We run a national fleet of mowers on road and canal banks and repair them in our own workshops. Our crews must no longer walk on the steepest slopes, so we need a radio-controlled tracked flail mower.

1. Supply 150 machines a year.
2. Cut a 750 mm swath through rank grass and brambles. The head must follow the ground.
3. Cutting height must adjust from 30 to 70 mm without tools.
4. The machine must drive on our steepest banks, 58 degrees, without tipping sideways.
5. Mass: no more than 330 kg with its head.
6. It must pass our 900 mm gates, and stand no higher than 800 mm when mowing, to go under guard rails.
7. It must travel at 5 km/h on level ground.
8. The raised head must clear a 200 mm obstacle.
9. Both tracks must stay in contact on rutted ground.
10. It must run on petrol, which our crews carry, with 12 V electrics to suit our starting packs.
11. A stop button on the machine, or loss of radio contact, must stop engine and cutter and hold the machine on the bank.
12. It must work in 30 °C air full of dry chaff, and hold back thrown stones.
13. Our workshops must be able to change blades and belts with hand tools and the tracks left on.
14. A crane must be able to recover it from one lifting point.
15. The maker is a steel fabrication and turning shop. It has no casting or moulding tools.

The designer's answer:

## What a 58-degree bank asks

Adding up the pieces gives an estimated 378 kg, or 3,708 N. Driving straight up 58 degrees takes 3,708 × sin 58° = 3,145 N. At 5 km/h that is 4.4 kW before losses.

Sideways, the treads end 380 mm from the centre. I estimate the centre of mass at 259 mm high and 18 mm off centre, so the machine tips at atan(362/259) = 54 degrees. That is short of the brief. The 900 mm gate stops me from widening the gauge, so the engine goes low between the tracks. Once past the gate, the tracks must slide out beyond a 715 mm gauge. The outer belts can't follow, so the rotor needs the hydraulic drive and a larger oil cooler, at a cost in power and mass. That drive must also brake the rotor at every stop, as the clutch does now.

## One axis for tracks, head and belts

The engine sits inside the chassis and the rotor ahead of it. Power has to get past a track that rocks, to a head that rises. I put the track pivot, the head pivot and a countershaft on one axis. Neither movement then changes a belt's length.

| Choice | Taken | Alternative, and why it loses |
|---|---|---|
| Rotor drive | V-belts in two stages | Hydraulic motor: at about 85% each for pump and motor, 11 kW becomes 7.9 kW, and the rest heats the oil. Only the sliding tracks outweigh that |
| Belt path | Through the track loop, outside the right track | Between the tracks: the belts meet the rotor in mid-cut and leave a strip standing |
| Head pivot | 855 mm behind the rotor | Just ahead of the tracks, at x = -560: the head must turn 64 degrees to lift its roller 200 mm, and bares the blades |
| Track drive | Hydrostatic | Electric: adds a generator of over 4.4 kW and two geared motors |
| Gauge | 610 mm | 715 mm would stand on 58 degrees, but makes the machine about 980 mm wide. Without the outer belts it would just pass the gate, with nothing to spare on the bank |

Each pivot is a hollow C45 stub, 60 mm over a 36 mm bore, flanged to the chassis. The lift arms turn on its inner end and the track frame on its outer end. The countershaft runs through the right one.

With the whole machine on the lower track, side force and weight bend the stub by 3,145 × 0.200 - 1,965 × 0.097 = 438 Nm. Beside the flange that is 438,000 / 18,400 = 24 MPa. The tracks rock 5 degrees each way on rubber buffers, which moves the idler 29 mm and the sprocket 46 mm up or down. Steel stops end the travel.

## Driving the tracks

- **Need:** the sprocket's pitch radius is 12 × 72 / 2π = 137.5 mm, so the climb takes 216 Nm a side.
- **Motor:** a 200 cc orbital motor is rated at 220 Nm and gives 380 Nm at the relief valves. The margin for steady climbing is thin and ends at 385 kg, before the tracks' own drag, for which only 4 Nm a side is left. So steady climbing isn't shown: the rating must be checked against the final mass and the measured drag. If they ask for more, the motors must be larger, which costs speed.
- **Speed:** 7 cc × 3,600 rpm / 200 cc = 126 rpm, or 116 rpm after leakage. That is 6.0 km/h.
- **Key:** at 380 Nm it bears 23,900 N / (3.44 × 42 mm) = 165 MPa.

The motor's own bearings carry the overhung sprocket, and its supplier must confirm that load. Spring-applied brakes close when their oil drains. Each must hold at least 216 Nm on the bank; their torque isn't specified yet, and the supplier must state it.

## Lifting and floating the head

I take 80 kg for the head and 10 kg for the lift frame, which makes 703 Nm about the pivot. With the head level, the relief spring pulls 5.7 × (465.1 - 352) = 645 N on a 262 mm lever and leaves 534 Nm. Raised, the spring has almost let go and 637 Nm remains. The 4,000 N actuator has a lever of at least 205 mm, so it gives 820 Nm.

For mowing, the rod runs right out. Its pin then slides in 84 mm slots and the head floats. Rubber buffers take a dropping head, so the blow bypasses the actuator.

A hand crank turns an M12 screw about 37 times to swing the ground roller through 14 degrees.

## The rotor

The engine gives 11 kW at 3,600 rpm, or 29 Nm. The 112 and 140 mm pulleys turn that into 36 Nm at 2,880 rpm. Blade tips run at 161 mm radius, or 49 m/s.

Sixteen pairs of Y-blades are spread round the drum so that neither force nor couple is left over. The end tips pass 5.6 mm from the end plates, so bumper and height-pivot screws are countersunk there and stand only 0.4 mm proud. A slot in the right end plate lets the whole rotor out.

## Pieces and processes

At 150 a year, laser, press brake, lathe and welding jigs carry the work.

| Pieces | Material | Process, and what it asks |
|---|---|---|
| Chassis, track frames, lift arms, hood | S355, mostly 2 to 8 mm | Laser-cut, folded, welded; tabs and slots locate many of the pieces |
| Bosses, sleeves, hubs | S355 | Turned; bored after welding, since welding pulls them out of line |
| Stubs, countershaft, roller axles | C45 | Turned, zinc-plated |
| Rotor | S355 tube 88.9 × 4 | Sawn, drilled, welded; journals ground afterwards, balanced bare |
| Blades, flail bushes | 42CrMo4 | Laser-cut and folded, or turned; then hardened |
| Track rollers | Acetal | Turned from bar, so no mould |
| Tanks, hatches, belt guard | DC01, 1.5 and 2 mm | Laser-cut and folded; tanks welded |
| Engine, tank and battery covers | Aluminium 5052, 1.5 mm | Laser-cut, folded; light where weight sits high |
| Cage | S355 tube, cross bar solid | Bent, notched, welded |
| Flaps | Natural rubber, 5 mm | Cut on a steel-rule die |

## Bought parts, wiring and hoses

I buy the engine, clutch-brake, tandem pump, track motors, tracks, actuator, bearings, pulleys, cooler, battery and radio.

The stop button and the receiver's safety contact feed two channels. One cuts the ignition directly. The other drops the stop relays: the clutch then brakes the rotor, the pumps spring to neutral and the track brakes drain. The deck is wired on the bench and parts at one 12-pin plug.

Track hoses hang in a loop through a rubber-edged slot in the tail, which lets the frames rock.

## Building it and getting back in

The lift frame drops into the chassis and the stubs slide in from outside. Engine, pump, electrics, actuator and tanks follow, then the complete track units, deck, head, belts, cage and covers. The spring goes on last, with the head raised.

For new clutch belts the engine slides 22 mm forward; for new rotor belts the head slides 25 mm back. The side hatches come off with the tracks on.

## Against the brief

| Target | Verdict |
|---|---|
| 150 a year | Not shown: the hours per machine must be worked out against the shop's capacity, and suppliers must confirm their deliveries. No casting or moulding tools needed |
| 750 mm cut | Met: tips sweep 751 mm, in a hood 762 mm wide inside. With rotor, flails and hood 6 mm narrower they would sweep 745 mm and miss by 5 |
| Grass, brambles, ground following | To be tested |
| 30 to 70 mm height | Met: 27 to 82 mm |
| 58 degrees | Missed: tips at an estimated 54, and at 46 with the head raised. Short of tipping, a tilt sensor must leave the tracks only the way back and let the head only sink. Its limits come from tilt tests with the tracks in and out and the head up and down, and it must sense both. Grip, steady climbing and engine lubrication on slopes are to be tested |
| 330 kg | Missed: about 378 kg; iron pulleys, engine bed and fan-cooled oil add to it. I see no cheap way to shed 48 kg, and the sliding tracks, rotor drive and stronger lifting point add more: what can your trailers and cranes carry? |
| 900 mm gate | Met: 885 mm over the guard's screws |
| 800 mm high | Met: 693 mm |
| 5 km/h | Met: 6.0 km/h |
| 200 mm obstacle | Met: 256 mm at the highest cutting setting, the worst case |
| Tracks in contact | To be tested |
| Petrol, 12 V | Met: petrol engine, 12 V starter, battery and controls; steady loads take about 15 A of the coil's 20 A. A starting pack goes on the battery's poles, under its cover |
| Stop and hold | To be tested, brakes included |
| 30 °C, chaff, stones | To be tested; oil estimated at 64 to 80 °C with belts to the rotor, and to be worked out again for its hydraulic drive |
| Blades and belts | To be tested on the first machine |
| One lifting point | Missed: the solid 25 mm cross bar bears 1,850 N × 253 mm / 1,534 mm³ = 305 MPa with free ends, against 345 MPa yield at this thickness. A 2.5 mm tube would yield. The margin is small, and the tube rails under the bar carry the same load, so the whole cage needs a proof load. Lifting gear should hold four times its load, so the bar must be 40 mm thick, for 74 MPa, and struts must take its ends to the chassis walls, clear of the relief spring and the engine cover. The struts, their bolts and the 5 mm eye have still to be worked out for four times the load |

These changes aren't in the model that follows. I can't release it until it has the stronger lifting point, the tilt sensor and the sliding tracks with their rotor drive, and until you've answered on mass.

design.py (build123d, millimetres) builds the pieces and their assembly, and ends with product, the parts list, where each made piece names the folder of its shop programs. Its other words: bodies: what moves as one, the first standing still; joins: how the copies of a body hold; joints: a tree, each at 0 in the pose drawn; stops: copies that meet at the end of a range; loops: pins that close a linkage; couples: gears, screws, belts and cables; rolls: how it runs on the floor; springs: their two ends; order: each copy with the way it comes from, and how far; show: about six seconds of the product at work; along: threaded on before the wire is fixed; bends: pressed aside as the other moves; yearly: how many are made in a year; spec: the ratings, loads, sizes and flows of such a product; drives: what moves each axis; tools: tool points with their payload; harnesses: wires and cables with their ends, holds and runs, cut to length. Part 1 of 5:

FILE: design.py
"""Radio-controlled tracked flail mower, 750 mm cut. +x is the rear, -y the machine's left."""
import math
from contextlib import contextmanager

from build123d import *

# Places in the side view are (x, z); a third number on a corner is its radius. Half-widths count from the centre plane.

# ---- Fasteners and standard parts
CLEAR = {3: 3.4, 4: 4.5, 5: 5.5, 6: 6.6, 8: 9, 10: 11, 12: 13, 16: 17}
PITCH = {3: 0.5, 4: 0.7, 5: 0.8, 6: 1, 8: 1.25, 10: 1.5, 12: 1.75, 16: 2}
HEXAGON = {5: (8, 3.5), 6: (10, 4), 8: (13, 5.3), 10: (16, 6.4), 12: (18, 7.5), 16: (24, 10)}  # across flats, head height
BUTTON = {5: (9.5, 2.75, 3), 6: (10.5, 3.3, 4), 8: (14, 4.4, 5), 10: (17.5, 5.5, 6)}  # head, its height, key
NUT = {5: (4.7, 6.2), 8: (6.8, 9.2), 10: (8.4, 11.4), 12: (10.8, 14.4)}  # plain, with nylon insert
WASHER = {8: (8.4, 16, 1.6), 10: (10.5, 20, 2), 12: (13, 24, 2.5), 16: (17, 30, 3)}  # bore, outside, thickness
SUNK_HEAD, SUNK_RIM = 16, 0.4  # DIN 7991 M8
LARGE_WASHER, END_WASHER, THICK_WASHER, BONDED_SEAL = (10.5, 30, 2.5), (10.5, 44, 4), (8.4, 34, 4), (5.7, 9, 1)
WEDGE_WASHER, HEIGHT_WASHER = (6.5, 10.8, 2.2), (8.4, 24, 2)
CLINCH_HOLE, RIVET_HOLE = 8.7, 4.3
B6204, B6005 = (20, 28.6, 47, 14), (25, 32, 47, 12)  # bore, inner ring, outside, width
BUSH = (60, 65, 30)
SHIM_T = 2  # nominal; shims are picked from 0.5 to 3 to fill what the welding has left
LEAD_IN, SEAT_OVER, SEAT_UNDER, ACETAL_UNDER = 0.5, 0.01, 0.02, 0.08  # k5 shafts, N7 bores; in warm acetal the bearings' O-rings grip
SLIDE_BORE, SLIDE_SHAFT = 0.01, 0.01  # H7 bores and h6 shafts, where a bearing's ring must slide
PIN_D, PIN_GRIP, PIN_HOLE = 11.9, 40, 12.2
# Parallel keys: width, height, length, depth in the shaft (DIN 6885 A; inch sizes to BS 46)
PULLEY_KEY, PUMP_KEY, ENGINE_KEY, MOTOR_KEY = (8, 7, 28, 4), (4.76, 4.76, 25, 2.7), (6.35, 6.35, 90, 3.5), (7.94, 7.94, 50, 4.5)
TAB_W, TAB_PLAY, SPIGOT_D = 20, 0.3, 12  # tabs and spigots locate the pieces of a weldment

# ---- Axes
PIVOT = (-30, 200)  # track suspension, head lift and countershaft
ROTOR = (-885, 188)
CRANK, PUMP = (209, 244), (448, 420)
HEIGHT_PIVOT = (-866, 58)
LIFT_RANGE, ROCK, HEIGHT_RANGE = (-10, 25), 5, 14

# ---- Tracks: 150 x 72 x 35
TRACK_Y, TRACK_W, TRACK_PITCH, TRACK_LINKS = 305, 150, 72, 35
BAND, TREAD, TREAD_W, DRIVE_LUG, LUG_ROW, LUG_W = 16, 18, 44, 18, 28, 20
LUG_FLANK = [(17, 2), (8, BAND / 2 + DRIVE_LUG)]  # half-length, depth inside the pitch line
IDLER_TEETH, SPROCKET_TEETH, DISC_T, GULLET, GULLET_IN = 10, 12, 6, 19, 3
DRIVE_BAR_W, DRIVE_BAR_T, DRIVE_BAR_R, DRIVE_BAR_LOW, FLANK_PLAY = 78, 2.5, 4, 0.55, 2
GUIDE_T, GUIDE_PLAY, IDLER_SLIDE = 8, 2, (-12, 22)
IDLER_R, SPROCKET_R = (n * TRACK_PITCH / math.tau for n in (IDLER_TEETH, SPROCKET_TEETH))
IDLER, SPROCKET = (-364, IDLER_R + BAND / 2 + TREAD), (500, SPROCKET_R + BAND / 2 + TREAD)
HUB_D, HUB_SEAT, HUB_L, RIM_W = 70, 64, 72, 12
IDLER_SLOTS, SPROCKET_SLOTS = (54, 66, 30, -12), (64, 76, 34, -10)  # three in a disc: distance from the axis, length, width, angle
HUB_Y = TRACK_Y - HUB_L / 2
ROLLER_D, ROLLER_W, ROLLER_ROOT = 130, 108, 84
ROLLERS = [(65 + 210 * k, TREAD + BAND + ROLLER_D / 2) for k in (-1, 0, 1)]
TRACK_RISE = 2 * math.degrees(math.atan2(SPROCKET[1] - IDLER[1], SPROCKET[0] - IDLER[0]))  # of the top run
CARRIER_D, CARRIER_W, CARRIER_BACK = 76, 24, 426  # along the top run from the idler
FRAME_Y, FRAME_T, BEAM_Y, BEAM_T = 218, 8, 384, 5
FRAME_FACE = FRAME_Y + FRAME_T
FRAME_SPAN = BEAM_Y - FRAME_FACE
FRAME_TOP = 246
FRAME_PLATE = [(-418, 100, 30), (-290, 100, 40), (-200, 66, 40), (330, 66, 40), (420, 86, 40), (578, 86, 60), (578, 242, 60), (420, 242, 40),
               (330, 200, 40),
               (210, 200, 40), (135, FRAME_TOP, 20), (-235, FRAME_TOP, 20), (-290, 200, 40), (-418, 200, 65)]
FRAME_WINDOWS = [(-225, 124, 80, 40), (87, 148, 134, 46), (281, 148, 172, 46)]  # middle, length, height; a key passes to the hatches
IDLER_BRACE, BRACE_X, BRACE_Z = (30, 40, 3), (-378, -104), 180
ROCK_STOP_X, ROCK_STOP_W, ROCK_STOP_L = -255, 40, 44
STIFFENER_X, STIFFENER_Z, STIFFENER_W = (PIVOT[0] + 34, SPROCKET[0] - 46), 176, 40
BEAM = [(-358, 142, 12), (-290, 66, 90), (-190, 52, 200), (410, 52, 10), (402, 124, 10), (-255, 124, 90), (-340, 172, 12)]
BEAM_HUMP = 44
RIB_X, RIB_T, RIB_Z = (-40, 170), 6, (68, 120, 150)
RIB_TAB_Z, RIB_TAB_PLAY = 80, 0.8  # the tab's lower edge bears; the play over and beside it leaves room for the powder
TENSION_X, TENSION_Y, TENSION_T, AXLE_FOOT = IDLER[0] + 56, FRAME_FACE + 15, 12, (56, 28)
SAE_A_PILOT, SAE_A_BOLTS, MOTOR_SHAFT = 82.55, 106.4, 31.75  # SAE J744 A flanges of motors and pump
MOTOR_PORTS, PORT_REACH, PORT_ANGLE = {"A": 108, "B": 142, "brake": 85}, 72, 25
BUFFER_X, BUFFER_Y, BUFFER_D, BUFFER_H, BUFFER_SQUEEZE = (PIVOT[0] - 170, PIVOT[0] + 112), 206, 40, 40, 2
PAD, PAD_T, BUFFER_STUD, BRACKET_H = 44, 6, 23, 40

# ---- Chassis
TUB, WALL_T, FLOOR, WALL_TOP, TAIL = 180, 4, 95, 628, 630
WALL = TUB + WALL_T
FLANGE_X, FLANGE_W = (-20, TAIL), 30
WALL_EDGE = WALL_TOP - 2 * WALL_T
BELLY = [(-325, FLOOR), (370, FLOOR), (412, 285)]
BELLY_TABS = (-230, 0, 250)
WALL_OUTLINE = [(-362, 150, 20), *BELLY, (TAIL, 285), (TAIL, 410, 10), (682, 430, 10), (682, 506, 10), (TAIL, 526, 10), (TAIL, WALL_EDGE),
                (-61, WALL_EDGE), (-362, 446, 10)]
SIDE_SCREEN, SIDE_SCREEN_AT = (72, 220), (PIVOT[0], 450)
ARM_WINDOW_X, ARM_WINDOW_R = (-300, -150), 15
LOUVRES, LOUVRE_W = [((-23, 450), 86, 17), ((-172, 418), 105, 10), ((94, 418), 96, 6)], 8  # middle, length, count
TANK_WINDOW, TANK_WINDOW_AT = (110, 136), (290, 482)  # the oil tank's back shuts it
WALL_RIB, WALL_RIB_T = [(0, FLOOR), (14, FLOOR), (28, 140, 40), (28, 300, 40), (8, 570), (0, 570)], 8
UPRIGHT_X, UPRIGHT_HALF, UPRIGHT_TOP = -318, 152, 435
BOSS_D, BOSS_SPIGOT, BOSS_Y = 120, 100, 200
STUB_Y, STUB_LEFT, STUB_RIGHT, STUB_BORE, STUB_RUN, STUB_PRESS = 140, 310, 424, 36, 59.94, 60.03
STUB_FLANGE, STUB_FLANGE_T, STUB_PCD, STUB_SCREWS, THRUST_T = 100, 8, 80, 6, 2
SLEEVE_D, SLEEVE_L, LIFT_HUB_L, END_PLAY = 76, 90, 32, 0.5
SLEEVE_Y = BOSS_Y + STUB_FLANGE_T + THRUST_T + END_PLAY
LIFT_HUB_Y = TUB - END_PLAY - LIFT_HUB_L
CIRCLIP_Y = (LIFT_HUB_Y - END_PLAY - 2, SLEEVE_Y + SLEEVE_L + 2.2)
LOCATING_Y, BEARING_FLOAT = STUB_Y + 5, 1.5  # the countershaft's inner bearing is held both ways, the outer one floats
LOOM_BAR, BAR_TIES, WALL_TIE, DECK_PLUG = (365, 575), (-110, 0, 110), (270, 575), (344, -148, 619)
PANEL_T, PANEL_EDGE = 2, 428
BAY_FLOOR, HOSE_SLOT = [(TAIL - 4, PANEL_EDGE - 2), (530, BELLY[2][1]), (404, BELLY[2][1])], ((-160, 58), (354, 418))  # y, z
HOSE_SLOT_R, EDGE_GUARD, TRACK_HOSE = 16, (6, 1.5), {-1: 345, 1: 370}  # the guard's lap and wall; the hoses' length on each side
SHIELD_Y, SHIELD_SEAT, SHIELD_TOP = 68, (3, 150), (578, 490)  # the seat counts down the floor's slope
BAFFLE_X, BAFFLE_Y, BAFFLE_Z, BAFFLE_ROOF, BAFFLE_FLANGE, BAFFLE_CHEEK = 177, -18, (345, 596), 195, 24, 150
BAFFLE_SCREWS = [(162, 400), (162, 555), (10, 584)]

# ---- Belt drives
SPA, SPZ, GROOVE_ANGLE = (11, 2.75, 11, 10), (8.5, 2, 9, 8), 38  # ISO 4183: pitch width, groove over and under the pitch line, belt's height
PULLEY_D, CLUTCH_D, PUMP_PULLEY_D, JOCKEY_D = 140, 112, 100, 85
PULLEY_W, GROOVES, PUMP_PULLEY_W, PUMP_GROOVES = 35, (10, 25), 28, (8, 20)
BUSH_2012, BUSH_1610 = 70, 57  # taper bushes at their large end
INNER_PULLEY_Y, OUTER_PULLEY_Y, PUMP_PULLEY_Y, PTO_Y = 102, 427, 71, 68
ENGINE_SHAFT, PUMP_SHAFT, JOURNAL = 25.4, 19.05, 25
CRANK_END, CLUTCH_END, TAB_T, TAB_FLOAT, FIELD_BEARING_D, FIELD_BEARING_Y = 178, 191, 4, 1.5, 62, (168, 184)
PEG, PEG_D, PEG_L = (CRANK[0] + 102, CRANK[1]), 16, 11
CLUTCH_OPENING = [(115, 158, 80), (298, 158, 80), (298, 345, 60), (115, 345, 80)]
HATCH, HATCH_AT, HATCH_DEPTH, HATCH_POSTS, HATCH_SEAM = (248, 204), (241, 248), 20, (216, 180), 1
INTAKE_D, INTAKE_SLIDE, INTAKE_SEAL, SHROUD_Y = 180, (-2, 10), (208, 248), 166  # the foam ring is squeezed from 20
GRILLE_SLOT, GRILLE_PITCH, GRILLE_COUNT = (40, 2.5), (4.5, 45), (42, 2)
TENSIONER, TENSIONER_D, TENSIONER_ARM, TENSIONER_ANGLE = (358, 372), 58, 100, 168
ENGINE_SLIDE = (-22, 12)  # right forward, the clutch belts go over the rims by hand
BED_X, BED_T, BED_H, BED_PAD, PUSH_Z, PUSH_L, ENGINE_HALF = (62, 338), 8, 40, (88, 190), 114, 60, 115
ENGINE_FEET = [(x, y) for x in (-98, 98) for y in (-62, 40)]
EXHAUST, SILENCER_Y, EXHAUST_D, EXHAUST_WALL, EXHAUST_T, EXHAUST_SCREWS = (110, 515), 120, 28, 1.5, 6, 50
PUMP_Y, PUMP_PLATE_T, PUMP_FLANGE_T, PUMP_SLANT = 56, 6, 16, 135
PILLARS, DRIVER_HOLE = [(-62, 80), (78, 40), (74, -60), (0, -88)], 26  # from the pump's axis; all lie beside its body
PUMP_PLATE_RIM = [(-78, 102, 16), (95, 53, 16), (90, -72, 16), (-6, -108, 16), (-66, -40, 30)]
FILTER_AT = (-60, -103, 25)
COOLER, COOLER_MIDDLE, COOLER_BOLTS, CORE_W = (42, 230, 166), (-15, 512), (200, 100), 166
FAN_D, FAN_RING, FAN_DEPTH, FAN_FOOT, FAN_SOCKET = 160, 172, 50, 3, (140, 53)

# ---- Lift
ARM_Y, ARM_T = 158, 8
BRACKET_Y = ARM_Y + ARM_T + SHIM_T
ARM = [(22, 252, 50), (-350, 272, 100), (-540, 332, 30), (-657, 309, 15), (-655, 203, 15), (-590, 175, 30), (-400, 195, 100)]
HEEL_FACE, HEEL_BACK = [(54, 6), (92, 3)], (34, 130, 6)  # the face's root and tip: distance from the pivot, radius
LIFT_STOP_X, LIFT_STOP_W, LIFT_STOP_ANGLE = PIVOT[0] - BED_T, 40, LIFT_RANGE[1] + 1
DROOP_AT, DROOP_Y, DROOP_LUG_OUT = 165, 145, 170  # the lower stop's buffers, along the arm's lower edge from its knee
ARM_TUBE, ARM_TUBE_D, ARM_TUBE_WALL = (-205, 215), 42.4, 3.2
LIFT_PIN, ANCHOR_PIN, ANCHOR, ANCHOR_D, LUG_T = (-248, 256), (-66, 563), (-45, 598), 30, 8
FLOAT, LIFT_LUG_T, LIFT_LUG_GAP, ROD_D, ROD_EYE = 84, 5, 29, 25, 28
ACTUATOR_SHUT, ACTUATOR_STROKE = 255, 150
ACTUATOR_L = math.dist(LIFT_PIN, ANCHOR_PIN)
HEAD_BOLTS, HEAD_SLIDE, ADJUSTER_X, EYE_T = [(-630, 282), (-568, 282)], (-25, 25), -509, 14  # right back, the rotor belts go on by hand
NOSE_SLIDE = (-12, 12)  # so far the front bolt slides in the arm, and the rest of the way in the bracket
SPRING_LOW, SPRING_HIGH, SPRING_Y = (-600, 205), (-185, 415), -208
SPRING_D, SPRING_WIRE, SPRING_COILS, SPRING_FREE, SPRING_PIN = 32, 5, 56, 352, 20
SPRING_EYE, PLUG_START, PLUG_COILS = (24, 8), 21, 3  # the end coils are screwed on to plugs with closed eyes

# ---- Flail head
HEAD_Y, HEAD_HALF, END_T, HOOD_T, LIP_R, CREASE_R = 18, 381, 5, 3, 5, 16
HEAD_OUT = HEAD_HALF + END_T
HOOD = [(-1250, 230), (-1254, 264), (-1121, 280), (-982, 379), (-863, 391), (-790, 360), (-685, 272), (-680, 120)]
END_PLATE = [(-1257, 266, 3), (-1252, 215, 20), (-1183, 60, 40), (-850, 30, 20), (-775, 55, 20), (-742, 115, 20), (-676, 115, 4), (-682, 274, 8),
             (-788, 363, 8), (-862, 394, 8), (-983, 382, 8), (-1122, 283, 8)]
ROTOR_SLOT = [ROTOR, (ROTOR[0], 113), (-1005, 25)]  # lets the rotor out of the right plate
SLOT_COVER = [(-962, 86, 3), (-896, 76, 3), (-888, 86), (-834, 118, 5), (-834, 168, 5), (-934, 164, 5)]
BRACKET_TOP = [(-560, 250, 12), (-547, 280, 20), (-572, 338, 10), (-600, 318, 15), (-630, 325, 40), (-760, 398, 100), (-855, 443, 30),
               (-908, 447, 14), (-922, 410, 10)]
BRACKET_EYE = (-898, 428)
FLAP_BOLTS, FLAP_T, STRIP_W, STRIP_T = [173 * k for k in range(-2, 3)], 5, 22, 3
FLAP_H, FRONT_FLAP_H, SLIT_W = 125, 210, 3  # each as long as it can be without reaching the flails
FLAP_DROP, HANGER_BACK, HANGER_BOLT = 21, 86, 25
BUMPER_D, BUMPER_WALL, BUMPER_R, BUMPER_STRIP_T = 32, 3, 70, 5
BUMPER_SIDE = [(-1298, 328), (-1185, 62), (-893, 21)]
BUMPER_HALF = HEAD_OUT + BUMPER_STRIP_T + BUMPER_D / 2
BUMPER_PATH = [(x, -BUMPER_HALF, z) for x, z in BUMPER_SIDE[::-1]] + [(x, BUMPER_HALF, z) for x, z in BUMPER_SIDE]
BUMPER_BOLTS = [(-1217, 226), (-1168, 112), (-1041, 80), (-911, 60)]
BUMPER_STRIP = [(-1266, 232, 4), (-1190, 55, 75), (-895, 13, 4), (-893, 74, 8), (-1152, 112, 20), (-1208, 252, 8)]
UNIT_BOLTS, UNIT_TILT, UNIT_FLANGE, UNIT_RING = 70, 5, 14, (1.7, 35.8)  # FYJ 25 TF, which has the sizes of UCF205
IDLE_FLOAT = 3  # the idle bearing is pushed in so far while the rotor goes between the end plates
DRUM_D, DRUM_WALL, DRUM_HALF, PLUG_L, RELIEF_D, RELIEF_W = 88.9, 4, 335, 14, 24.4, 3
LUG_TAB, LUG_HOLE, CENTRE_HOLE, BALANCE_R, BALANCE_ARC, BALANCE_T = (4.8, 3), 7, (4, 8.5, 8), (22, 42), 50, 8
FLAIL_SPAN, FLAIL_R, FLAIL_GAP, FLAIL_LUG_T, FLAIL_BUSH = 646, 68, 9, 5, (10.3, 16)
FLAIL_ANGLES = [270, 90, 180, 270, 0, 90, 180, 0, 90, 270, 0, 90, 180, 270, 0, 180]  # no force and no couple is left over
STATIONS = [(FLAIL_SPAN * (k / (len(FLAIL_ANGLES) - 1) - 0.5), angle) for k, angle in enumerate(FLAIL_ANGLES)]
BLADE_W, BLADE_T, BLADE_LEG, BLADE_SHANK, BLADE_FLARE, BLADE_R = 40, 4, 65, 37.5, 45, 8
BEVEL, BEVEL_LAND, BEVEL_START = 30, 0.5, 8
GROUND_ROLLER, ROLLER_END_L, ROLLER_GAP = (-686, DRUM_D / 2), 30, 6
CHEEK, CHEEK_T = HEAD_OUT + 1, 5
EAR_LINE, EAR_ANGLE, SKID_LINE, CHEEK_R = [(-618, 266), (-812, 385)], 45, [(-868, 22), (-660, 22)], 6
CHEEK_OUTLINE = [*SKID_LINE, (-622, 70, 20), (-630, 130, 60), *EAR_LINE, (-824, 112, 30), (-886, 78, 12), (-886, 40, 10)]
GUIDE_BOLT, PIVOT_BUSH = (-718, 262), (10.2, 16, 6.5)
TOP_TUBE, TOP_TUBE_D, TOP_TUBE_WALL = (-788, 450), 33.7, 2.6
SCRAPER = (-634, 72)
JACK_LOW, JACK_HIGH, JACK_BLOCK = (-635, 225), (-738, 452), (36, 50, 30)
JACK_L = math.dist(JACK_LOW, JACK_HIGH)
JACK_ROD_D, JACK_ROD, JACK_THREAD, JACK_SLEEVE, COLLAR = 25, (-14, 148), 108, (30, 2, 134), (22, 12)
CRANK_D, CRANK_R, CRANK_THREAD = 12, 18, 105
CRANK_PATH = [(0, 0, -136), (0, 0, 52), (80, 0, 52), (80, 0, 102)]
WAVE_H = 1.8  # a DIN 137 B M12 washer, 1.2 thick, as squeezed from 2.5
COLLAR_Z = [s * (JACK_BLOCK[2] / 2 + COLLAR[1] / 2 + gap) for s, gap in ((-1, 0.05), (1, WAVE_H))]
GUARD_Y, GUARD_OUT, GUARD_T, GUARD_BACK_T = 421, 476, 1.5, 2
GUARD = [(-985, 150), (-940, 102), (35, 112), (77, 155), (77, 255), (35, 298), (-940, 298), (-985, 255)]
GUARD_BOLTS, GUARD_POSTS = [(-966, 240), (-966, 152), (-870, 280)], [(x, 194) for x in (-770, -460, -150)]
POST_D, PROBE_HOLE, PROBE_X = 16, 7, -500
FORK_Y, FORK_T, FORK_GROOVE, FORK_BOLTS = HEAD_Y + HEAD_OUT, 4, 52, [(PIVOT[0] - 110, PIVOT[1] + z) for z in (-25, 25)]

# ---- Tanks
COWL_FRONT, COWL_SLOPE, COWL_L, COWL_HALF, COWL_GAP = (-563, 427), 23, 313, 72, 60
COWL_BOLTS, FILLER_AT = [(24, -53), (24, 53)], 145
TANK_T, TANK_HALF, TANK_FRONT, TANK_BOTTOM, TANK_CHIN = 2, 113, -580, 205, 60
TANK_BOLTS = [(y, z) for y in (-129, 129) for z in (250, 410)]
NECK_D, NECK_L, NECK_THREAD = 44, 75, 36
PICKUP_D, PICKUP_R = 8, 20
PICKUP_PATH = [(-430, 0, 215), (-365, -80, 405), (-290, -80, 405)]
OIL_X, OIL_Z, OIL_OUT, OIL_FILLER = (232, 540), (395, 562), 312, (350, 243)
OIL_PORTS, TANK_SOCKET, NIPPLE_L = [(280, 505), (480, 535)], (16, 24, 12), 16
OIL_DRAIN, OIL_LEVEL = (500, 206), (400, 530)  # (x, y) in the floor, (x, z) in the outer side
SUCTION_D, SUCTION_R = 16, 32
SUCTION_PATH = [(OIL_PORTS[0][0], y, OIL_PORTS[0][1]) for y in (WALL, 250)] + [(sum(OIL_X) / 2, 250, 412)]  # stays under oil on any slope
RETURN_PATH = [(OIL_PORTS[1][0], y, OIL_PORTS[1][1]) for y in (WALL, 250)] + [(OIL_PORTS[1][0], 250, 415)]  # ends 115 under the oil
WEIR_X, WEIR_H, WEIR_DRAIN = 435, 85, 14
OIL_BOLTS = [(x, z) for x in (OIL_X[0] - 16, OIL_X[1] + 16) for z in (415, 542)]

# ---- Covers
COVER_T, COVER_TOP, COVER_X, COVER_HALF, TONGUE = 1.5, 667, (17, 300), 220, (443, 133)
SLOPE, SLOPE_L, SLOPE_HALF, CHAMFER, CHAMFER_L = 30, 388, 228, 50, 43
TOP_SCREEN, TOP_SCREEN_X = (184, 350), 137
FRONT_SCREEN, FRONT_SCREEN_AT, SCREEN_FRAME, SCREEN_FRAME_AT = (112, 374), 78, (164, 438), 85
SCREEN_LAP, MESH_T, SCREEN_FRAME_T, FRAME_CHEEK = 11, 1, 2, (54, 35, 6)
CLIP_X, CLIP_W, CLIP_SCREW_Y, CLIP_RIVET = (79, 208), 36, 266, 24
DECK_T, DECK_HALF, DECK_FRONT, DECK_CORNER, SKIRT = 2, 280, -40, 70, 25
DECK = WALL_TOP + DECK_T
DECK_SCREWS, DECK_SCREW_Y, DECK_WASHER = (20, 270, 560), 205, (6.4, 24, 1.5)
STOP_AT, KEY_AT, LAMP_AT, RADIO_AT, HOOP_AT = (420, 162), (560, 95), (588, -12), (570, -136), (512, 70)
SWITCH_HOLE, UNIT_SCREWS, UNIT_SOCKET = 22.3, 60, -18
HOOP_D, HOOP_R = 8, 16
HOOP_PATH = [(0, -55, 0), (0, -55, 48), (0, 55, 48), (0, 55, 0)]

# ---- Side boxes
BATTERY_BOX, BOX_AT, BOX_OUT, BOX_LID = (316, 206), (386, 491), 270, 14
BATTERY, BATTERY_AT, BATTERY_POLES, POLE_H = (181, 76, 167), (395, 396), 70, 10
STRAP_Z, STRAP_SCREWS, STRAP_T, STRAP_GAP, FOAM = 470, 110, 2, 4, (56, 30, 6)  # the pads are squeezed by a third
BOX_POSTS = [(248, 572), (525, 572)]
FUSE_AT, FUSE_SCREWS, FUSE_STUDS = (258, 510), 34, 15
GROMMETS = [(BATTERY_AT[0] - BATTERY_POLES, 568), (BATTERY_AT[0] + BATTERY_POLES, 568), (FUSE_AT[0], 440)]
CASE, CASE_AT, LID_H, GASKET_T, CASE_WALL = (134, 148, 70), (129, 508), 15, 1, 3
CASE_SCREWS, CASE_FIXING = (120, 134), [(-35, -45), (-35, 45), (10, 0)]
CASE_HINGES, KNUCKLE, CASE_VENT = (-48, 48), (12, 18), (40, 56)
GLAND_X, GLAND_Z = 45, (-45, -15, 15, 45)
BOARD, BOARD_X, BOARD_HOLES, STANDOFF_H = (84, 118, 1.6), -18, (74, 108), 8

# ---- Cage
CAGE_D, CAGE_WALL, CAGE_R, CAGE_POST, POST_WALL, EYE_FOOT = 25, 2.5, 50, 16, 2, 90
LOW_Z, LOW_HALF, TOP_Z, TOP_HALF, CAGE_FRONT, CAGE_REAR, FOOT_T = 468, 364, 680, 298, -354, 700, 5
LOW_SIDE = [(CAGE_FRONT, WALL + FOOT_T, LOW_Z), (CAGE_FRONT, LOW_HALF, LOW_Z), (535, LOW_HALF, LOW_Z), (CAGE_REAR, 225, LOW_Z)]
CAGE_KNEE = -118
CAGE_RAKE = math.atan2(TOP_Z - LOW_Z, CAGE_KNEE - CAGE_FRONT)
TOP_SIDE = [(CAGE_FRONT + CAGE_D / 2 * math.cos(CAGE_RAKE), TOP_HALF, LOW_Z + CAGE_D / 2 * math.sin(CAGE_RAKE)), (CAGE_KNEE, TOP_HALF, TOP_Z),
            (580, TOP_HALF, TOP_Z), (CAGE_REAR, 190, TOP_Z)]
LOW_RAIL, TOP_RAIL = ([(x, -y, z) for x, y, z in half] + half[::-1] for half in (LOW_SIDE, TOP_SIDE))
LOW_RAIL[-1] = (CAGE_FRONT, WALL + SHIM_T + FOOT_T, LOW_Z)  # the right feet stand on shims
CROSS_BAR = (CAGE_FRONT + 180 * math.cos(CAGE_RAKE), LOW_Z + 180 * math.sin(CAGE_RAKE))
SIDE_POST_X, REAR_POST_Y = (-60, 455), 142
SIDE_POST_L = math.hypot(TOP_Z - LOW_Z, LOW_HALF - TOP_HALF)
POST_SHORT, BAR_SHORT = 10, 7  # from the rail's axis to the sawn end of a coped tube
FRONT_FOOT = [(-374, 486, 16), (-374, 430, 30), (-358, 325, 8), (-326, 325, 8), (-326, 486, 16)]
RAIL_COLLAR = (CAGE_D + TAB_PLAY, 35, FOOT_T)
FRONT_FOOT_BOLTS, REAR_FOOT_BOLTS = [(-346, 428), (-343, 350)], [(660, LOW_Z - 20), (660, LOW_Z + 20)]


# ---- Places

def pose(origin, z_dir=(0, 0, 1), x_dir=None):
    return Plane(origin=origin, x_dir=x_dir, z_dir=z_dir).location


def xyz(p, y=0):
    return (p[0], y, p[1])


def across(p, y, way=1):
    """Local z runs across the machine, toward way, from the side-view point p."""
    return pose(xyz(p, y), (0, way, 0), (1, 0, 0))


def upright(y0, y1, p=(0, 0)):
    """A plate drawn in the side view stands between y0 and y1."""
    return across(p, max(y0, y1), -1)


def polar(p, r, angle):
    return (p[0] + r * math.cos(math.radians(angle)), p[1] + r * math.sin(math.radians(angle)))


def heading(a, b):
    return math.degrees(math.atan2(b[1] - a[1], b[0] - a[0]))


def swung(p, centre, angle):
    return polar(centre, math.dist(p, centre), heading(centre, p) + angle)


def strut(a, b, y=0):
    """Local z runs from a to b in the side view; local y stays across the machine."""
    way = Vector(xyz(b)) - Vector(xyz(a))
    return pose(xyz(a, y), way, Vector(0, 1, 0).cross(way))


def spot(place, *local):
    return tuple((place * Pos(*local)).position)


def normal(place):
    return tuple(Plane(place).z_dir)


# ---- Features that many pieces share

def outline(corners):
    """A face bounded by the corners, each rounded by its third number."""
    ends = []
    for before, here, after in zip(corners[-1:] + corners[:-1], corners, corners[1:] + corners[:1]):
        p = Vector(here[:2])
        if len(here) == 2:
            ends.append([p])
            continue
        u, v = (Vector(before[:2]) - p).normalized(), (Vector(after[:2]) - p).normalized()
        half, r = math.acos(u.dot(v)) / 2, here[2]
        ends.append([p + u * (r / math.tan(half)), p + (u + v).normalized() * (r / math.sin(half) - r), p + v * (r / math.tan(half))])
    edges = [Edge.make_three_point_arc(*e) for e in ends if len(e) == 3]
    edges += [Edge.make_line(a[-1], b[0]) for a, b in zip(ends, ends[1:] + ends[:1]) if (a[-1] - b[0]).length > 1e-6]
    face = Face(Wire(edges))
    return face if face.normal_at().Z > 0 else -face


def bent_section(points, t, *radii):
    """The section of a folded sheet: one face follows the points, the metal lies to their right. The last radius holds for the rest."""
    radii, near, far = radii or [t], [], []
    for k, p in enumerate(points):
        r = radii[min(k, len(radii)) - 1]
        come = heading(points[k - 1], p) if k else heading(p, points[1])
        turn = (heading(p, points[k + 1]) - come + 180) % 360 - 180 if 0 < k < len(points) - 1 else 0
        q = polar(p, t / math.cos(math.radians(turn / 2)), come + turn / 2 - 90)
        near.append((*p, r if turn > 0 else r + t) if turn else p)
        far.append((*q, r + t if turn > 0 else r) if turn else q)
    return outline(near + far[::-1])


def beyond_bend(base, a, b, angle, t, r=None):
    """The bend's axis and the flange's plane for the edge a-b of a sheet on base; the flange's x runs from b to a."""
    r, start = r or t, base.from_local_coords(b)
    along = (base.from_local_coords(a) - start).normalized()
    axis = Axis(start + base.z_dir * (r + t if angle > 0 else -r), along * math.copysign(1, angle))
    up = base.z_dir.rotate(Axis((0, 0, 0), axis.direction), abs(angle))
    return axis, Plane(axis.position - up * (r + t if angle > 0 else -r), along, up)


def fold(base, a, b, angle, t, length=0, r=None):
    """Adds a bend on the edge a-b and a square flange of that length; gives the flange's plane."""
    axis, flange = beyond_bend(base, a, b, angle, t, r)
    end = [base.from_local_coords((*p, z)) for p, z in ((a, 0), (b, 0), (b, t), (a, t))]
    add(Solid.revolve(Face(Wire.make_polygon(end)), abs(angle), axis))
    if length:
        add(Solid.make_box(math.dist(a, b), length, t, flange))
    return flange


def holes(points, d):
    """Round holes in the open sketch."""
    add([Face(Wire.make_circle(d / 2, Plane((*p, 0)))) for p in points], mode=Mode.SUBTRACT)


def slot(a, b, w):
    """The face that a circle of w sweeps from a to b."""
    way = heading(a, b)
    return outline([(*polar(p, w / math.sqrt(2), way + turn), w / 2) for p, turn in ((a, 135), (a, 225), (b, -45), (b, 45))])


def slide_slot(p, slide, w):
    """The slot in which a bolt at p is set along x between the limits of slide."""
    return slot(*[(p[0] + x, p[1]) for x in slide], w)


def grid(w, h, middle=(0, 0)):
    return [(middle[0] + i * w / 2, middle[1] + j * h / 2) for i in (-1, 1) for j in (-1, 1)]


def spun(points, mode=Mode.ADD):
    """Revolves the (radius, z) corners about z."""
    add(Solid.revolve(Plane.XZ * outline(points), 360, Axis.Z), mode=mode)


def shaft(steps, start=0, lead=LEAD_IN):
    """Turned steps (diameter, z of its end), with a lead-in on every outer corner."""
    points, sizes = [(0, start)], [0, *(d for d, _ in steps), 0]
    for k, (d, end) in enumerate(steps):
        points += [(d / 2 - lead, start), (d / 2, start + lead)] if d - sizes[k] > 4 * lead else [(d / 2, start)]
        points += [(d / 2, end - lead), (d / 2 - lead, end)] if d - sizes[k + 2] > 4 * lead else [(d / 2, end)]
        start = end
    spun([*points, (0, start)])


def bore(d, mouth, floor, lead=LEAD_IN):
    """A bore along z, with a lead-in at its mouth."""
    spun([(0, mouth), (d / 2 + lead, mouth), (d / 2, mouth + math.copysign(lead, floor - mouth)), (d / 2, floor), (0, floor)], Mode.SUBTRACT)


def through(d, length):
    bore(d, 0, length / 2)
    bore(d, length, length / 2)


def tapped(d, mouth, floor):
    """A blind thread along z; the core hole runs three pitches on and ends in the drill's point."""
    way, core = math.copysign(1, floor - mouth), (d - PITCH[d]) / 2
    end = floor + way * 3 * PITCH[d]
    spun([(0, mouth), (d / 2, mouth), (d / 2, floor), (core, floor), (core, end), (0, end + way * core * math.tan(math.radians(31)))], Mode.SUBTRACT)


def countersink(points, face, back, head=SUNK_HEAD):
    """M8 clearance holes along z, sunk at 90 degrees in the face."""
    r = CLEAR[8] / 2
    with Locations(*points):
        spun([(0, face), (head / 2, face), (r, face + math.copysign(head / 2 - r, back - face)), (r, back), (0, back)], Mode.SUBTRACT)


def tab_slots(points, w, h):
    """Slots in the open sketch for tabs of w by h."""
    with Locations(*points):
        Rectangle(w + TAB_PLAY, h + TAB_PLAY, mode=Mode.SUBTRACT)


def rod(d, a, b, mode=Mode.ADD):
    """A cylinder from point a to point b."""
    way = Vector(b) - Vector(a)
    add(Solid.make_cylinder(d / 2, way.length, Plane(origin=a, z_dir=way)), mode=mode)


def block(x, y, z, r=0, mode=Mode.ADD):
    """A box between the pairs of limits, its edges rounded by r."""
    box = Solid.make_box(x[1] - x[0], y[1] - y[0], z[1] - z[0], Plane((x[0], y[0], z[0])))
    add(box.fillet(r, box.edges()) if r else box, mode=mode)


def keyseat(d, key, z):
    width, _, length, depth = key
    face = Plane((d / 2 - depth, 0, z), (0, 0, 1), (1, 0, 0)) * slot((-(length - width) / 2, 0), ((length - width) / 2, 0), width)
    extrude(face, d, dir=(1, 0, 0), mode=Mode.SUBTRACT)


def keyway_top(d, key):
    return d / 2 - key[3] + key[1] + 0.3


def keyway(d, key, z):
    block((0, keyway_top(d, key)), (-key[0] / 2, key[0] / 2), z, mode=Mode.SUBTRACT)


def vee(radius, z, section, down=None):
    """Corners of a groove at that pitch radius, or of a belt that reaches so far down."""
    (width, up, deep, _), flank = section, math.tan(math.radians(GROOVE_ANGLE / 2))
    down = down or deep
    return [(radius + h, z + s * (width / 2 + h * flank)) for h, s in ((up, -1), (up, 1), (-down, 1), (-down, -1))]


def ring(inside, outside, length):
    with BuildPart() as part:
        with BuildSketch():
            Circle(outside / 2)
            Circle(inside / 2, mode=Mode.SUBTRACT)
        extrude(amount=length)
    return part.part


def spacer(inside, outside, length):
    with BuildPart() as part:
        shaft([(outside, length)])
        through(inside, length)
    return part.part


def plate(corners, t, *drilled):
    """A flat plate; drilled: pairs of points and a diameter."""
    with BuildPart() as part:
        with BuildSketch():
            add(outline(corners))
            for points, d in drilled:
                holes(points, d)
        extrude(amount=t)
    return part.part


def bent_tube(path, d, wall, radius):
    with BuildPart() as part:
        with BuildLine() as line:
            FilletPolyline(*path, radius=radius)
        with BuildSketch(Plane(origin=path[0], z_dir=Vector(path[1]) - Vector(path[0]))):
            Circle(d / 2)
            if wall:
                Circle(d / 2 - wall, mode=Mode.SUBTRACT)
        sweep(path=line.wire())
    return part.part


def post(d, length, thread, spigot=0):
    """A pillar that is welded at z = 0 and tapped at its free end."""
    with BuildPart() as part:
        shaft([(SPIGOT_D, 0), (d, length)] if spigot else [(d, length)], -spigot)
        tapped(thread, length, max(length - 2.5 * thread, thread))
    return part.part


# ---- Chassis

HATCH_SCREWS = grid(*HATCH_POSTS, HATCH_AT)
PILLARS_AT = [(PUMP[0] + x, PUMP[1] + z) for x, z in PILLARS]
STUB_HOLES = [polar((0, 0), STUB_PCD / 2, 360 * k / STUB_SCREWS) for k in range(STUB_SCREWS)]


def arm_window():
    """Its lower and upper edges end the suspension's travel: the track frame's stops lie flat on them."""
    front, rear = ARM_WINDOW_X
    half = IDLER_BRACE[1] / 2 + FRAME_T
    return outline([(*swung((x, BRACE_Z + s * half), PIVOT, -s * ROCK), ARM_WINDOW_R) for x, s in ((front, -1), (rear, -1), (rear, 1), (front, 1))])


def wall(side):
    """A side wall in the side view, its top flange folded outward."""
    with BuildPart() as part:
        with BuildSketch():
            add(outline(WALL_OUTLINE))
            add(arm_window(), mode=Mode.SUBTRACT)
            holes([PIVOT], BOSS_SPIGOT + 0.3)
            holes([ANCHOR], CLEAR[12])
            holes(FRONT_FOOT_BOLTS + REAR_FOOT_BOLTS, CLEAR[8])
            holes(HATCH_SCREWS, SPIGOT_D + TAB_PLAY)
            tab_slots([(x, FLOOR + WALL_T / 2) for x in BELLY_TABS] + [(x, BUFFER_TOP + WALL_T / 2) for x in BUFFER_X], TAB_W, WALL_T)
            tab_slots([(x + BED_T / 2, FLOOR + WALL_T + BED_H / 2) for x in (LIFT_STOP_X, *BED_X)], BED_T, TAB_W)
            if side < 0:
                with Locations(SIDE_SCREEN_AT):
                    RectangleRounded(*SIDE_SCREEN, 15, mode=Mode.SUBTRACT)
                    holes(screen_rivets(SIDE_SCREEN), RIVET_HOLE)
                add(slide_slot(CRANK, INTAKE_SLIDE, INTAKE_D), mode=Mode.SUBTRACT)  # the engine's fan draws outside air here
                holes(PILLARS_AT, DRIVER_HOLE)  # a straight driver reaches the pump's bolts
                holes([SPRING_HIGH], SPIGOT_D + TAB_PLAY)
                holes(GROMMETS, 20)
                with Locations(WALL_TIE):
                    with GridLocations(0, 12, 1, 2):  # a bridge for a cable tie
                        RectangleRounded(9, 6, 1, mode=Mode.SUBTRACT)
                holes([(CASE_AT[0] + x, CASE_AT[1] + z) for x, z in CASE_FIXING], CLEAR[5])
                holes([(BATTERY_AT[0] + s * STRAP_SCREWS, STRAP_Z) for s in (-1, 1)] + [(FUSE_AT[0] + s * FUSE_SCREWS / 2, FUSE_AT[1])
                                                                                        for s in (-1, 1)], CLEAR[5])
                add(slot(*[(CASE_AT[0] + GLAND_X, CASE_AT[1] + z) for z in GLAND_Z[::3]], 30), mode=Mode.SUBTRACT)
            else:
                holes(OIL_BOLTS, CLEAR[8])
                holes([*PILLARS_AT, PEG], SPIGOT_D + TAB_PLAY)
                holes([TENSIONER], CLEAR[10])
                holes(BAFFLE_SCREWS, CLEAR[5])
                holes(OIL_PORTS[1:], 30)
                with Locations(TANK_WINDOW_AT):
                    RectangleRounded(*TANK_WINDOW, 20, mode=Mode.SUBTRACT)
                holes([EXHAUST], 80)
                add(outline(CLUTCH_OPENING), mode=Mode.SUBTRACT)  # new belts pass round the clutch
                for middle, length, count in LOUVRES:  # let the hot air out, and no finger in
                    with Locations(middle):
                        with GridLocations(0, LOUVRE_W + 5, 1, count):
                            SlotOverall(length, LOUVRE_W, mode=Mode.SUBTRACT)
        extrude(amount=WALL_T)
        fold(Plane.XY, (FLANGE_X[1], WALL_EDGE), (FLANGE_X[0], WALL_EDGE), -90 * side, WALL_T, FLANGE_W)
        z = DECK_SCREW_Y - TUB if side < 0 else WALL - DECK_SCREW_Y
        for x in DECK_SCREWS:
            rod(CLINCH_HOLE, (x, WALL_EDGE, z), (x, WALL_TOP, z), Mode.SUBTRACT)
    return part.part


def make_left_wall():
    return wall(-1)


def make_right_wall():
    return wall(1)


def make_wall_rib():
    """One on each side of a pivot boss: they lead the track's leverage to the belly and the anchor bar."""
    return plate(WALL_RIB, WALL_RIB_T)


BAY_FALL = heading(*BAY_FLOOR[:2])
BAY_SLOPE = Pos(BAY_FLOOR[0]) * Rot(0, 0, BAY_FALL) * Rot(90, 0, 0)  # x runs down the slope, z into the sheet


def hose_slot(grown=0):
    (left, right), (low, high) = HOSE_SLOT
    near, far = ((z - BAY_FLOOR[0][1]) / math.sin(math.radians(BAY_FALL)) for z in (high, low))
    a, b, c, d = grid(far - near + 2 * grown, right - left + 2 * grown, ((near + far) / 2, -(left + right) / 2))
    return outline([(*p, HOSE_SLOT_R + grown) for p in (a, c, d, b)])


def make_belt_bay_floor():
    """Shuts the tail against hands and chaff; the track hoses pass through its slot."""
    with BuildPart() as part:
        with BuildSketch():
            add(bent_section(BAY_FLOOR, PANEL_T))
        extrude(amount=TUB, both=True)
        with BuildSketch(Plane(BAY_SLOPE)):
            add(hose_slot())
        extrude(amount=2 * PANEL_T, both=True, mode=Mode.SUBTRACT)
    return part.part


def make_pulley_shield():
    """Stands between the hose slot and the pump's pulley."""
    high, low = (polar(polar(BAY_FLOOR[0], along, BAY_FALL), PANEL_T, BAY_FALL - 90) for along in SHIELD_SEAT)
    x, z = SHIELD_TOP
    return plate([low, high, (x, high[1], 6), (x, z, 8), (low[0], z, 8)], PANEL_T)


def make_heat_baffle():
    """Roofs the silencer against chaff, walls it off from air cleaner and pump, and leads its air to the louvres. Drawn in (y, z)."""
    (low, top), edge = BAFFLE_Z, TUB - 2 * COVER_T
    with BuildPart() as part:
        add(plate([(BAFFLE_Y, low, 6), (edge, low), (edge, top), (BAFFLE_Y, top)], COVER_T))
        fold(Plane.XY, (edge, low), (edge, top - BAFFLE_FLANGE - 2), -90, COVER_T, BAFFLE_FLANGE)
        roof = fold(Plane.XY, (edge, top), (BAFFLE_Y, top), -90, COVER_T, BAFFLE_ROOF)
        fold(roof, (edge - BAFFLE_Y, 4), (edge - BAFFLE_Y, BAFFLE_ROOF), -90, COVER_T, BAFFLE_FLANGE)
        fold(roof, (0, BAFFLE_ROOF), (0, 4), -90, COVER_T, BAFFLE_CHEEK)
        for x, z in BAFFLE_SCREWS:
            rod(CLEAR[5], (edge, z, x - BAFFLE_X), (TUB, z, x - BAFFLE_X), Mode.SUBTRACT)
    return part.part


def make_bed_rib():
    """One before and one behind the engine, from wall to wall. Screws in the front one push the engine back."""
    low, high = (BED_H - TAB_W) / 2, (BED_H + TAB_W) / 2
    side = [(TUB - low, 0), (TUB, low), (WALL, low), (WALL, high), (TUB, high), (TUB, BED_H)]
    return plate([(-y, z) for y, z in side[::-1]] + side, BED_T, ([(y, PUSH_Z - FLOOR - WALL_T) for _, y in ENGINE_FEET[:2]], 10))


def make_lift_stop():
    """A gusset between belly and wall, right under the pivot; its tab stands in the wall."""
    low, high = (BED_H - TAB_W) / 2, (BED_H + TAB_W) / 2
    tab = [(0, high), (-WALL_T, high), (-WALL_T, low), (0, low)]
    return plate([(low, 0), (LIFT_STOP_W, 0), (LIFT_STOP_W, BED_H, 12), (0, BED_H), *tab], BED_T)


FEET_MIDDLE = (ENGINE_FEET[0][1] + ENGINE_FEET[1][1]) / 2


def make_bed_pad():
    """Doubles the belly from a pair of engine feet to their rib."""
    reach = (ENGINE_SLIDE[1] - ENGINE_SLIDE[0]) / 2
    with BuildPart() as part:
        with BuildSketch():
            RectangleRounded(*BED_PAD, 16)
            add([slide_slot((0, y - FEET_MIDDLE), (-reach, reach), CLEAR[10]) for _, y in ENGINE_FEET[:2]], mode=Mode.SUBTRACT)
        extrude(amount=PAD_T)
    return part.part


def make_belly_plate():
    front, rear, rise = BELLY[0][0], BELLY[1][0] - 8, heading(*BELLY[1:])
    with BuildPart() as part:
        with BuildSketch():
            add(outline([(front, -TUB), (rear, -TUB), (rear, TUB), (front, TUB)]))
            with Locations(*[(x, 0) for x in BELLY_TABS]):
                Rectangle(TAB_W, 2 * WALL)
            for x, y in ENGINE_FEET:  # the engine slides back to tighten the clutch belts
                add(slide_slot((CRANK[0] + x, y), ENGINE_SLIDE, CLEAR[10]), mode=Mode.SUBTRACT)
            holes([(-200, 0)], 46)  # drain
            add(slide_slot((CRANK[0], 0), ENGINE_SLIDE, 36), mode=Mode.SUBTRACT)  # for the engine's drain plug
        extrude(amount=WALL_T)
        fold(Plane.XY, (rear, -TUB), (rear, TUB), rise, WALL_T, 180)
        fold(Plane.XY, (front, UPRIGHT_HALF), (front, -UPRIGHT_HALF), 40, WALL_T, 150)
    return part.part


def make_front_upright():
    with BuildPart() as part:
        with BuildSketch(Plane.XY.offset(FLOOR + WALL_T)):
            add(bent_section([(45, -UPRIGHT_HALF), (0, -UPRIGHT_HALF), (0, UPRIGHT_HALF), (45, UPRIGHT_HALF)], WALL_T))
        extrude(amount=UPRIGHT_TOP - FLOOR - WALL_T)
        with BuildSketch(Plane.YZ):
            with Locations(*TANK_BOLTS):
                Circle(CLEAR[8] / 2)
            with Locations(PICKUP_PATH[-1][1:]):
                Circle(12)
            with Locations((0, 295)):
                RectangleRounded(190, 150, 20)
        extrude(amount=WALL_T, mode=Mode.SUBTRACT)
    return part.part


def make_rear_panel():
    with BuildPart() as part:
        with BuildSketch():
            add(outline([(-TUB, PANEL_EDGE), (TUB, PANEL_EDGE), (TUB, WALL_EDGE), (-TUB, WALL_EDGE)]))
            holes(grid(*COOLER_BOLTS, COOLER_MIDDLE), CLEAR[6])
            with Locations(COOLER_MIDDLE):
                holes([(0, 0)], FAN_D)
                holes([FAN_SOCKET], 32)
        extrude(amount=PANEL_T)
    return part.part


def make_loom_bar():
    return plate([(-8, -TUB), (8, -TUB), (8, TUB), (-8, TUB)], WALL_T)


# Bosses, sleeves and hubs are bored to size after welding, each pair in line
def make_pivot_boss():
    with BuildPart() as part:
        shaft([(BOSS_SPIGOT, WALL_T), (BOSS_D, BOSS_Y - TUB)])
        through(BUSH[0], BOSS_Y - TUB)
        for p in STUB_HOLES:
            rod(8, (*p, 0), (*p, BOSS_Y - TUB), Mode.SUBTRACT)
    return part.part


STUB_FACE, STUB_SINK = BOSS_Y + STUB_FLANGE_T - STUB_Y, SUNK_RIM + 0.1
STUB_MOUTH = SUNK_HEAD + 2 * STUB_SINK


def stub(end_y, seats):
    """The hollow pivot: lift hub inside the wall, track frame outside it. Its flange, screwed to the boss, takes the bending."""
    length = end_y - STUB_Y
    with BuildPart() as part:
        shaft([(STUB_RUN, TUB - STUB_Y), (STUB_PRESS, BOSS_Y - STUB_Y), (STUB_FLANGE, STUB_FACE), (STUB_RUN, length)])
        countersink(STUB_HOLES, STUB_FACE, STUB_FACE - STUB_FLANGE_T, STUB_MOUTH)
        rod(STUB_BORE, (0, 0, 0), (0, 0, length), Mode.SUBTRACT)
        for y in CIRCLIP_Y:  # DIN 471 60 x 2
            spun([(r, y - STUB_Y + z) for r, z in ((28.5, -0.05), (31, -0.05), (31, 2.1), (28.5, 2.1))], Mode.SUBTRACT)
        if seats:
            near, far = FORK_Y - FORK_T - END_PLAY - STUB_Y, FORK_Y + END_PLAY - STUB_Y
            spun([(FORK_GROOVE / 2, near), (31, near), (31, far), (FORK_GROOVE / 2, far)], Mode.SUBTRACT)  # for the belt guard's fork
            face = LOCATING_Y - STUB_Y
            bore(B6005[2] + SLIDE_BORE, 0, face + B6005[3])
            rod(BORE_CLIP_GROOVE, (0, 0, face - BORE_CLIP_T - 0.05), (0, 0, face + 0.05), Mode.SUBTRACT)  # DIN 472 47 x 1.75
            bore(B6005[2] + SLIDE_BORE, length, length - B6005[3] - BEARING_FLOAT)
    return part.part


def make_left_stub():
    return stub(STUB_LEFT, False)


def make_right_stub():
    return stub(STUB_RIGHT, True)

def make_buffer_pad():
    deep = FRAME_FACE - WALL - 3
    return plate([(-PAD / 2, 0, 4), (PAD / 2, 0, 4), (PAD / 2, deep, 4), (-PAD / 2, deep, 4)], FRAME_T)


def make_buffer_bracket():
    half = PAD / 2 + 2 * WALL_T
    with BuildPart() as part:
        with BuildSketch(Plane.XZ):
            add(bent_section([(half, BRACKET_H), (half, 0), (-half, 0), (-half, BRACKET_H)], WALL_T))
        extrude(amount=WALL - FRAME_FACE)
        block((-TAB_W / 2, TAB_W / 2), (-WALL_T, 0), (0, WALL_T))
        rod(CLEAR[8], (0, BUFFER_Y - WALL, 0), (0, BUFFER_Y - WALL, WALL_T), Mode.SUBTRACT)
    return part.part


def make_pump_pillar():
    return post(22, TUB - PUMP_Y - PUMP_PLATE_T, 10, WALL_T)


def make_pump_plate():
    return plate(PUMP_PLATE_RIM, PUMP_PLATE_T, ([(0, 0)], SAE_A_PILOT + 0.3), (PUMP_EARS + PILLARS, CLEAR[10]))


SPRING_CLIP_Y = -SPRING_Y + SPRING_EYE[1] / 2 + END_PLAY


def spring_pin(root_y):
    """The spring's eye turns on it, between the shoulder and a clip."""
    shoulder, clip = -SPRING_Y - SPRING_EYE[1] / 2 - root_y, SPRING_CLIP_Y - root_y
    with BuildPart() as part:
        shaft([(SPIGOT_D, 0), (SPRING_PIN, shoulder), (PIN_D, clip + 4)], -WALL_T)
        spun([(r, clip + z) for r, z in ((4.5, 0), (7, 0), (7, 1.15), (4.5, 1.15))], Mode.SUBTRACT)  # DIN 6799 9
    return part.part


def make_upper_spring_pin():
    return spring_pin(WALL)


def make_lower_spring_pin():
    return spring_pin(ARM_Y + ARM_T)


# ---- Track units

MOTOR_BOLTS = [polar(SPROCKET, SAE_A_BOLTS / 2, PORT_ANGLE + 90 * k) for k in range(4)]
CARRIER = polar(polar(IDLER, IDLER_R - BAND / 2 - CARRIER_D / 2, 90 + TRACK_RISE), CARRIER_BACK, TRACK_RISE)


def make_track_plate():
    with BuildPart() as part:
        with BuildSketch():
            add(outline(FRAME_PLATE))
            holes([PIVOT], SLEEVE_D + 0.3)
            holes([*ROLLERS, CARRIER], CLEAR[10])
            holes([SPROCKET], SAE_A_PILOT + 0.3)
            holes(MOTOR_BOLTS, CLEAR[12])
            add(slide_slot(IDLER, IDLER_SLIDE, CLEAR[16]), mode=Mode.SUBTRACT)
            for x, z, length, height in FRAME_WINDOWS:
                with Locations((x, z)):
                    SlotOverall(length, height, mode=Mode.SUBTRACT)
        extrude(amount=FRAME_T)
    return part.part


def make_side_beam():
    """Carries the outer ends of the roller axles, and bears up against the ribs' tabs."""
    with BuildPart() as part:
        with BuildSketch():
            add(outline(BEAM))
            with Locations(*ROLLERS):
                Circle(BEAM_HUMP)
            holes(ROLLERS, CLEAR[10])
            with Locations(*[(x, RIB_TAB_Z) for x in RIB_X]):
                Rectangle(RIB_T + RIB_TAB_PLAY, TAB_W + RIB_TAB_PLAY, align=(Align.CENTER, Align.MIN), mode=Mode.SUBTRACT)
        extrude(amount=BEAM_T)
    return part.part


def make_track_rib():
    low, outer, inner = RIB_Z
    tip, top = FRAME_SPAN + BEAM_T, RIB_TAB_Z + TAB_W
    tab = [(FRAME_SPAN, RIB_TAB_Z), (tip, RIB_TAB_Z), (tip, top), (FRAME_SPAN, top)]
    return plate([(0, low), (FRAME_SPAN, low), *tab, (FRAME_SPAN, outer), (40, outer, 30), (0, inner)], RIB_T)


def make_track_stiffener():
    """Takes the bending that the track's pull puts on the overhung sprocket."""
    front, rear = STIFFENER_X
    return plate([(front, 0), (rear, 0), (rear, STIFFENER_W, 12), (RIB_X[1], STIFFENER_W, 40), (front, STIFFENER_W / 2)], RIB_T)


def make_idler_brace():
    """A closed section on the plate's inner face, which takes the overhung idler's bending and twist."""
    wide, high, t = IDLER_BRACE
    with BuildPart() as part:
        with BuildSketch():
            RectangleRounded(wide, high, 2 * t)
            RectangleRounded(wide - 2 * t, high - 2 * t, t, mode=Mode.SUBTRACT)
        extrude(amount=BRACE_X[1] - BRACE_X[0])
    return part.part


def make_suspension_stop():
    """One under and one on top of the idler brace; they reach through the window in the chassis wall."""
    half = ROCK_STOP_W / 2
    return plate([(-half, 0), (half, 0), (half, ROCK_STOP_L, 4), (-half, ROCK_STOP_L, 4)], FRAME_T)


def make_track_sleeve():
    return spacer(BUSH[1], SLEEVE_D, SLEEVE_L)


def make_tension_lug():
    return plate([(0, -22), (30, -14, 6), (30, 14, 6), (0, 22)], TENSION_T, ([(TENSION_Y - FRAME_FACE, 0)], 12))


def make_track_roller():
    middle, r = ROLLER_W / 2, ROLLER_D / 2
    with BuildPart() as part:
        shaft([(ROLLER_D, ROLLER_W)], lead=2)
        for z in (middle - LUG_ROW, middle + LUG_ROW):  # the two rows of lugs run in these
            spun([(r, z - 15), (r, z + 15), (ROLLER_ROOT / 2, z + 11), (ROLLER_ROOT / 2, z - 11)], Mode.SUBTRACT)
        spun([(r, middle - 4), (r, middle + 4), (r - 6, middle + 2), (r - 6, middle - 2)], Mode.SUBTRACT)
        rod(40, (0, 0, 0), (0, 0, ROLLER_W), Mode.SUBTRACT)
        bore(B6204[2] - ACETAL_UNDER, 0, B6204[3])
        bore(B6204[2] - ACETAL_UNDER, ROLLER_W, ROLLER_W - B6204[3])
    return part.part


ROLLER_SPACER_L = (FRAME_SPAN - ROLLER_W) / 2


def make_roller_axle():
    shoulder = ROLLER_SPACER_L + B6204[3]
    with BuildPart() as part:
        shaft([(B6204[0] + SEAT_OVER, shoulder), (25, FRAME_SPAN - shoulder), (B6204[0] + SEAT_OVER, FRAME_SPAN)])
        tapped(10, 0, 24)
        tapped(10, FRAME_SPAN, FRAME_SPAN - 24)
    return part.part


def make_roller_spacer():
    return spacer(20.5, 27, ROLLER_SPACER_L)


def make_carrier_roller():
    """Runs between the rows of lugs, and holds the top run clear of the pivot sleeve."""
    with BuildPart() as part:
        shaft([(CARRIER_D, CARRIER_W)], lead=2)
        rod(40, (0, 0, 0), (0, 0, CARRIER_W), Mode.SUBTRACT)
        bore(B6204[2] - ACETAL_UNDER, CARRIER_W, (CARRIER_W - B6204[3]) / 2)
    return part.part


def make_carrier_axle():
    shoulder = TRACK_Y - B6204[3] / 2 - FRAME_FACE
    end = shoulder + B6204[3] - 0.5
    with BuildPart() as part:
        shaft([(25, shoulder), (B6204[0] + SEAT_OVER, end)])
        tapped(10, 0, 24)
        tapped(10, end, end - 24)
    return part.part


def wheel_disc(rim, slots):
    slot_r, length, width, first = slots
    with BuildPart() as part:
        with BuildSketch():
            add(rim)
            with PolarLocations(slot_r, 3, first):
                SlotOverall(length, width, rotation=90, mode=Mode.SUBTRACT)
            Circle(HUB_SEAT / 2 + 0.15, mode=Mode.SUBTRACT)
        extrude(amount=DISC_T)
    return part.part


def make_idler_disc():
    tip = IDLER_R - BAND / 2
    with BuildSketch() as rim:
        Circle(tip)
        with PolarLocations(tip - GULLET_IN, IDLER_TEETH):
            Circle(GULLET, mode=Mode.SUBTRACT)
    return wheel_disc(rim.sketch, IDLER_SLOTS)


TOOTH_ANGLES = [360 * (k + 0.5) / SPROCKET_TEETH for k in range(SPROCKET_TEETH)]
TOOTH_TOP, TOOTH_FOOT, TOOTH_ROOT = (SPROCKET_R - BAND / 2 - depth for depth in (DRIVE_BAR_LOW, DRIVE_LUG + 2, DRIVE_LUG + 6))


def tooth(foot, inset=0):
    """The corners of a sprocket tooth along x, whose flanks lie parallel to those of the track's lugs."""
    (x0, y0), (x1, y1) = (swung((SPROCKET_R - depth, -half - FLANK_PLAY), (0, 0), TOOTH_ANGLES[0]) for half, depth in LUG_FLANK)
    flank = [(x, y0 + (y1 - y0) * (x - x0) / (x1 - x0) - inset) for x in (foot, TOOTH_TOP - min(inset, DRIVE_BAR_T))]
    return flank + [(x, -y) for x, y in flank[::-1]]


def make_sprocket_disc():
    corners = list(zip(tooth(TOOTH_ROOT, DRIVE_BAR_T + TAB_PLAY), (3, DRIVE_BAR_R + 1, DRIVE_BAR_R + 1, 3)))[::-1]
    return wheel_disc(outline([(*swung(p, (0, 0), angle), r) for angle in TOOTH_ANGLES for p, r in corners]), SPROCKET_SLOTS)


def make_drive_bar():
    """Caps a tooth of both discs, and bears on the whole flank of both lugs."""
    with BuildPart() as part:
        with BuildSketch():
            add(bent_section(tooth(TOOTH_FOOT), DRIVE_BAR_T, DRIVE_BAR_R))
        extrude(amount=DRIVE_BAR_W / 2, both=True)
    return part.part


def make_track_guide():
    """Ties a wheel's two discs together; its nose runs between the rows of lugs and keeps the track on. x counts from the tip circle."""
    foot, nose, root = LUG_ROW - DISC_T / 2, LUG_ROW - LUG_W / 2 - GUIDE_PLAY, -GULLET_IN - GULLET
    side = [(root - RIM_W + 1, foot), (root - 1, foot), (root - 1, nose), (-9, nose, 6), (-2, nose - 4, 3)]
    return plate([(x, -y, *r) for x, y, *r in side] + side[::-1], GUIDE_T)


HUB_SHOULDER = HUB_L / 2 - LUG_ROW + DISC_T / 2
HUB_STEPS = [(HUB_SEAT, HUB_SHOULDER), (HUB_D, HUB_L - HUB_SHOULDER), (HUB_SEAT, HUB_L)]
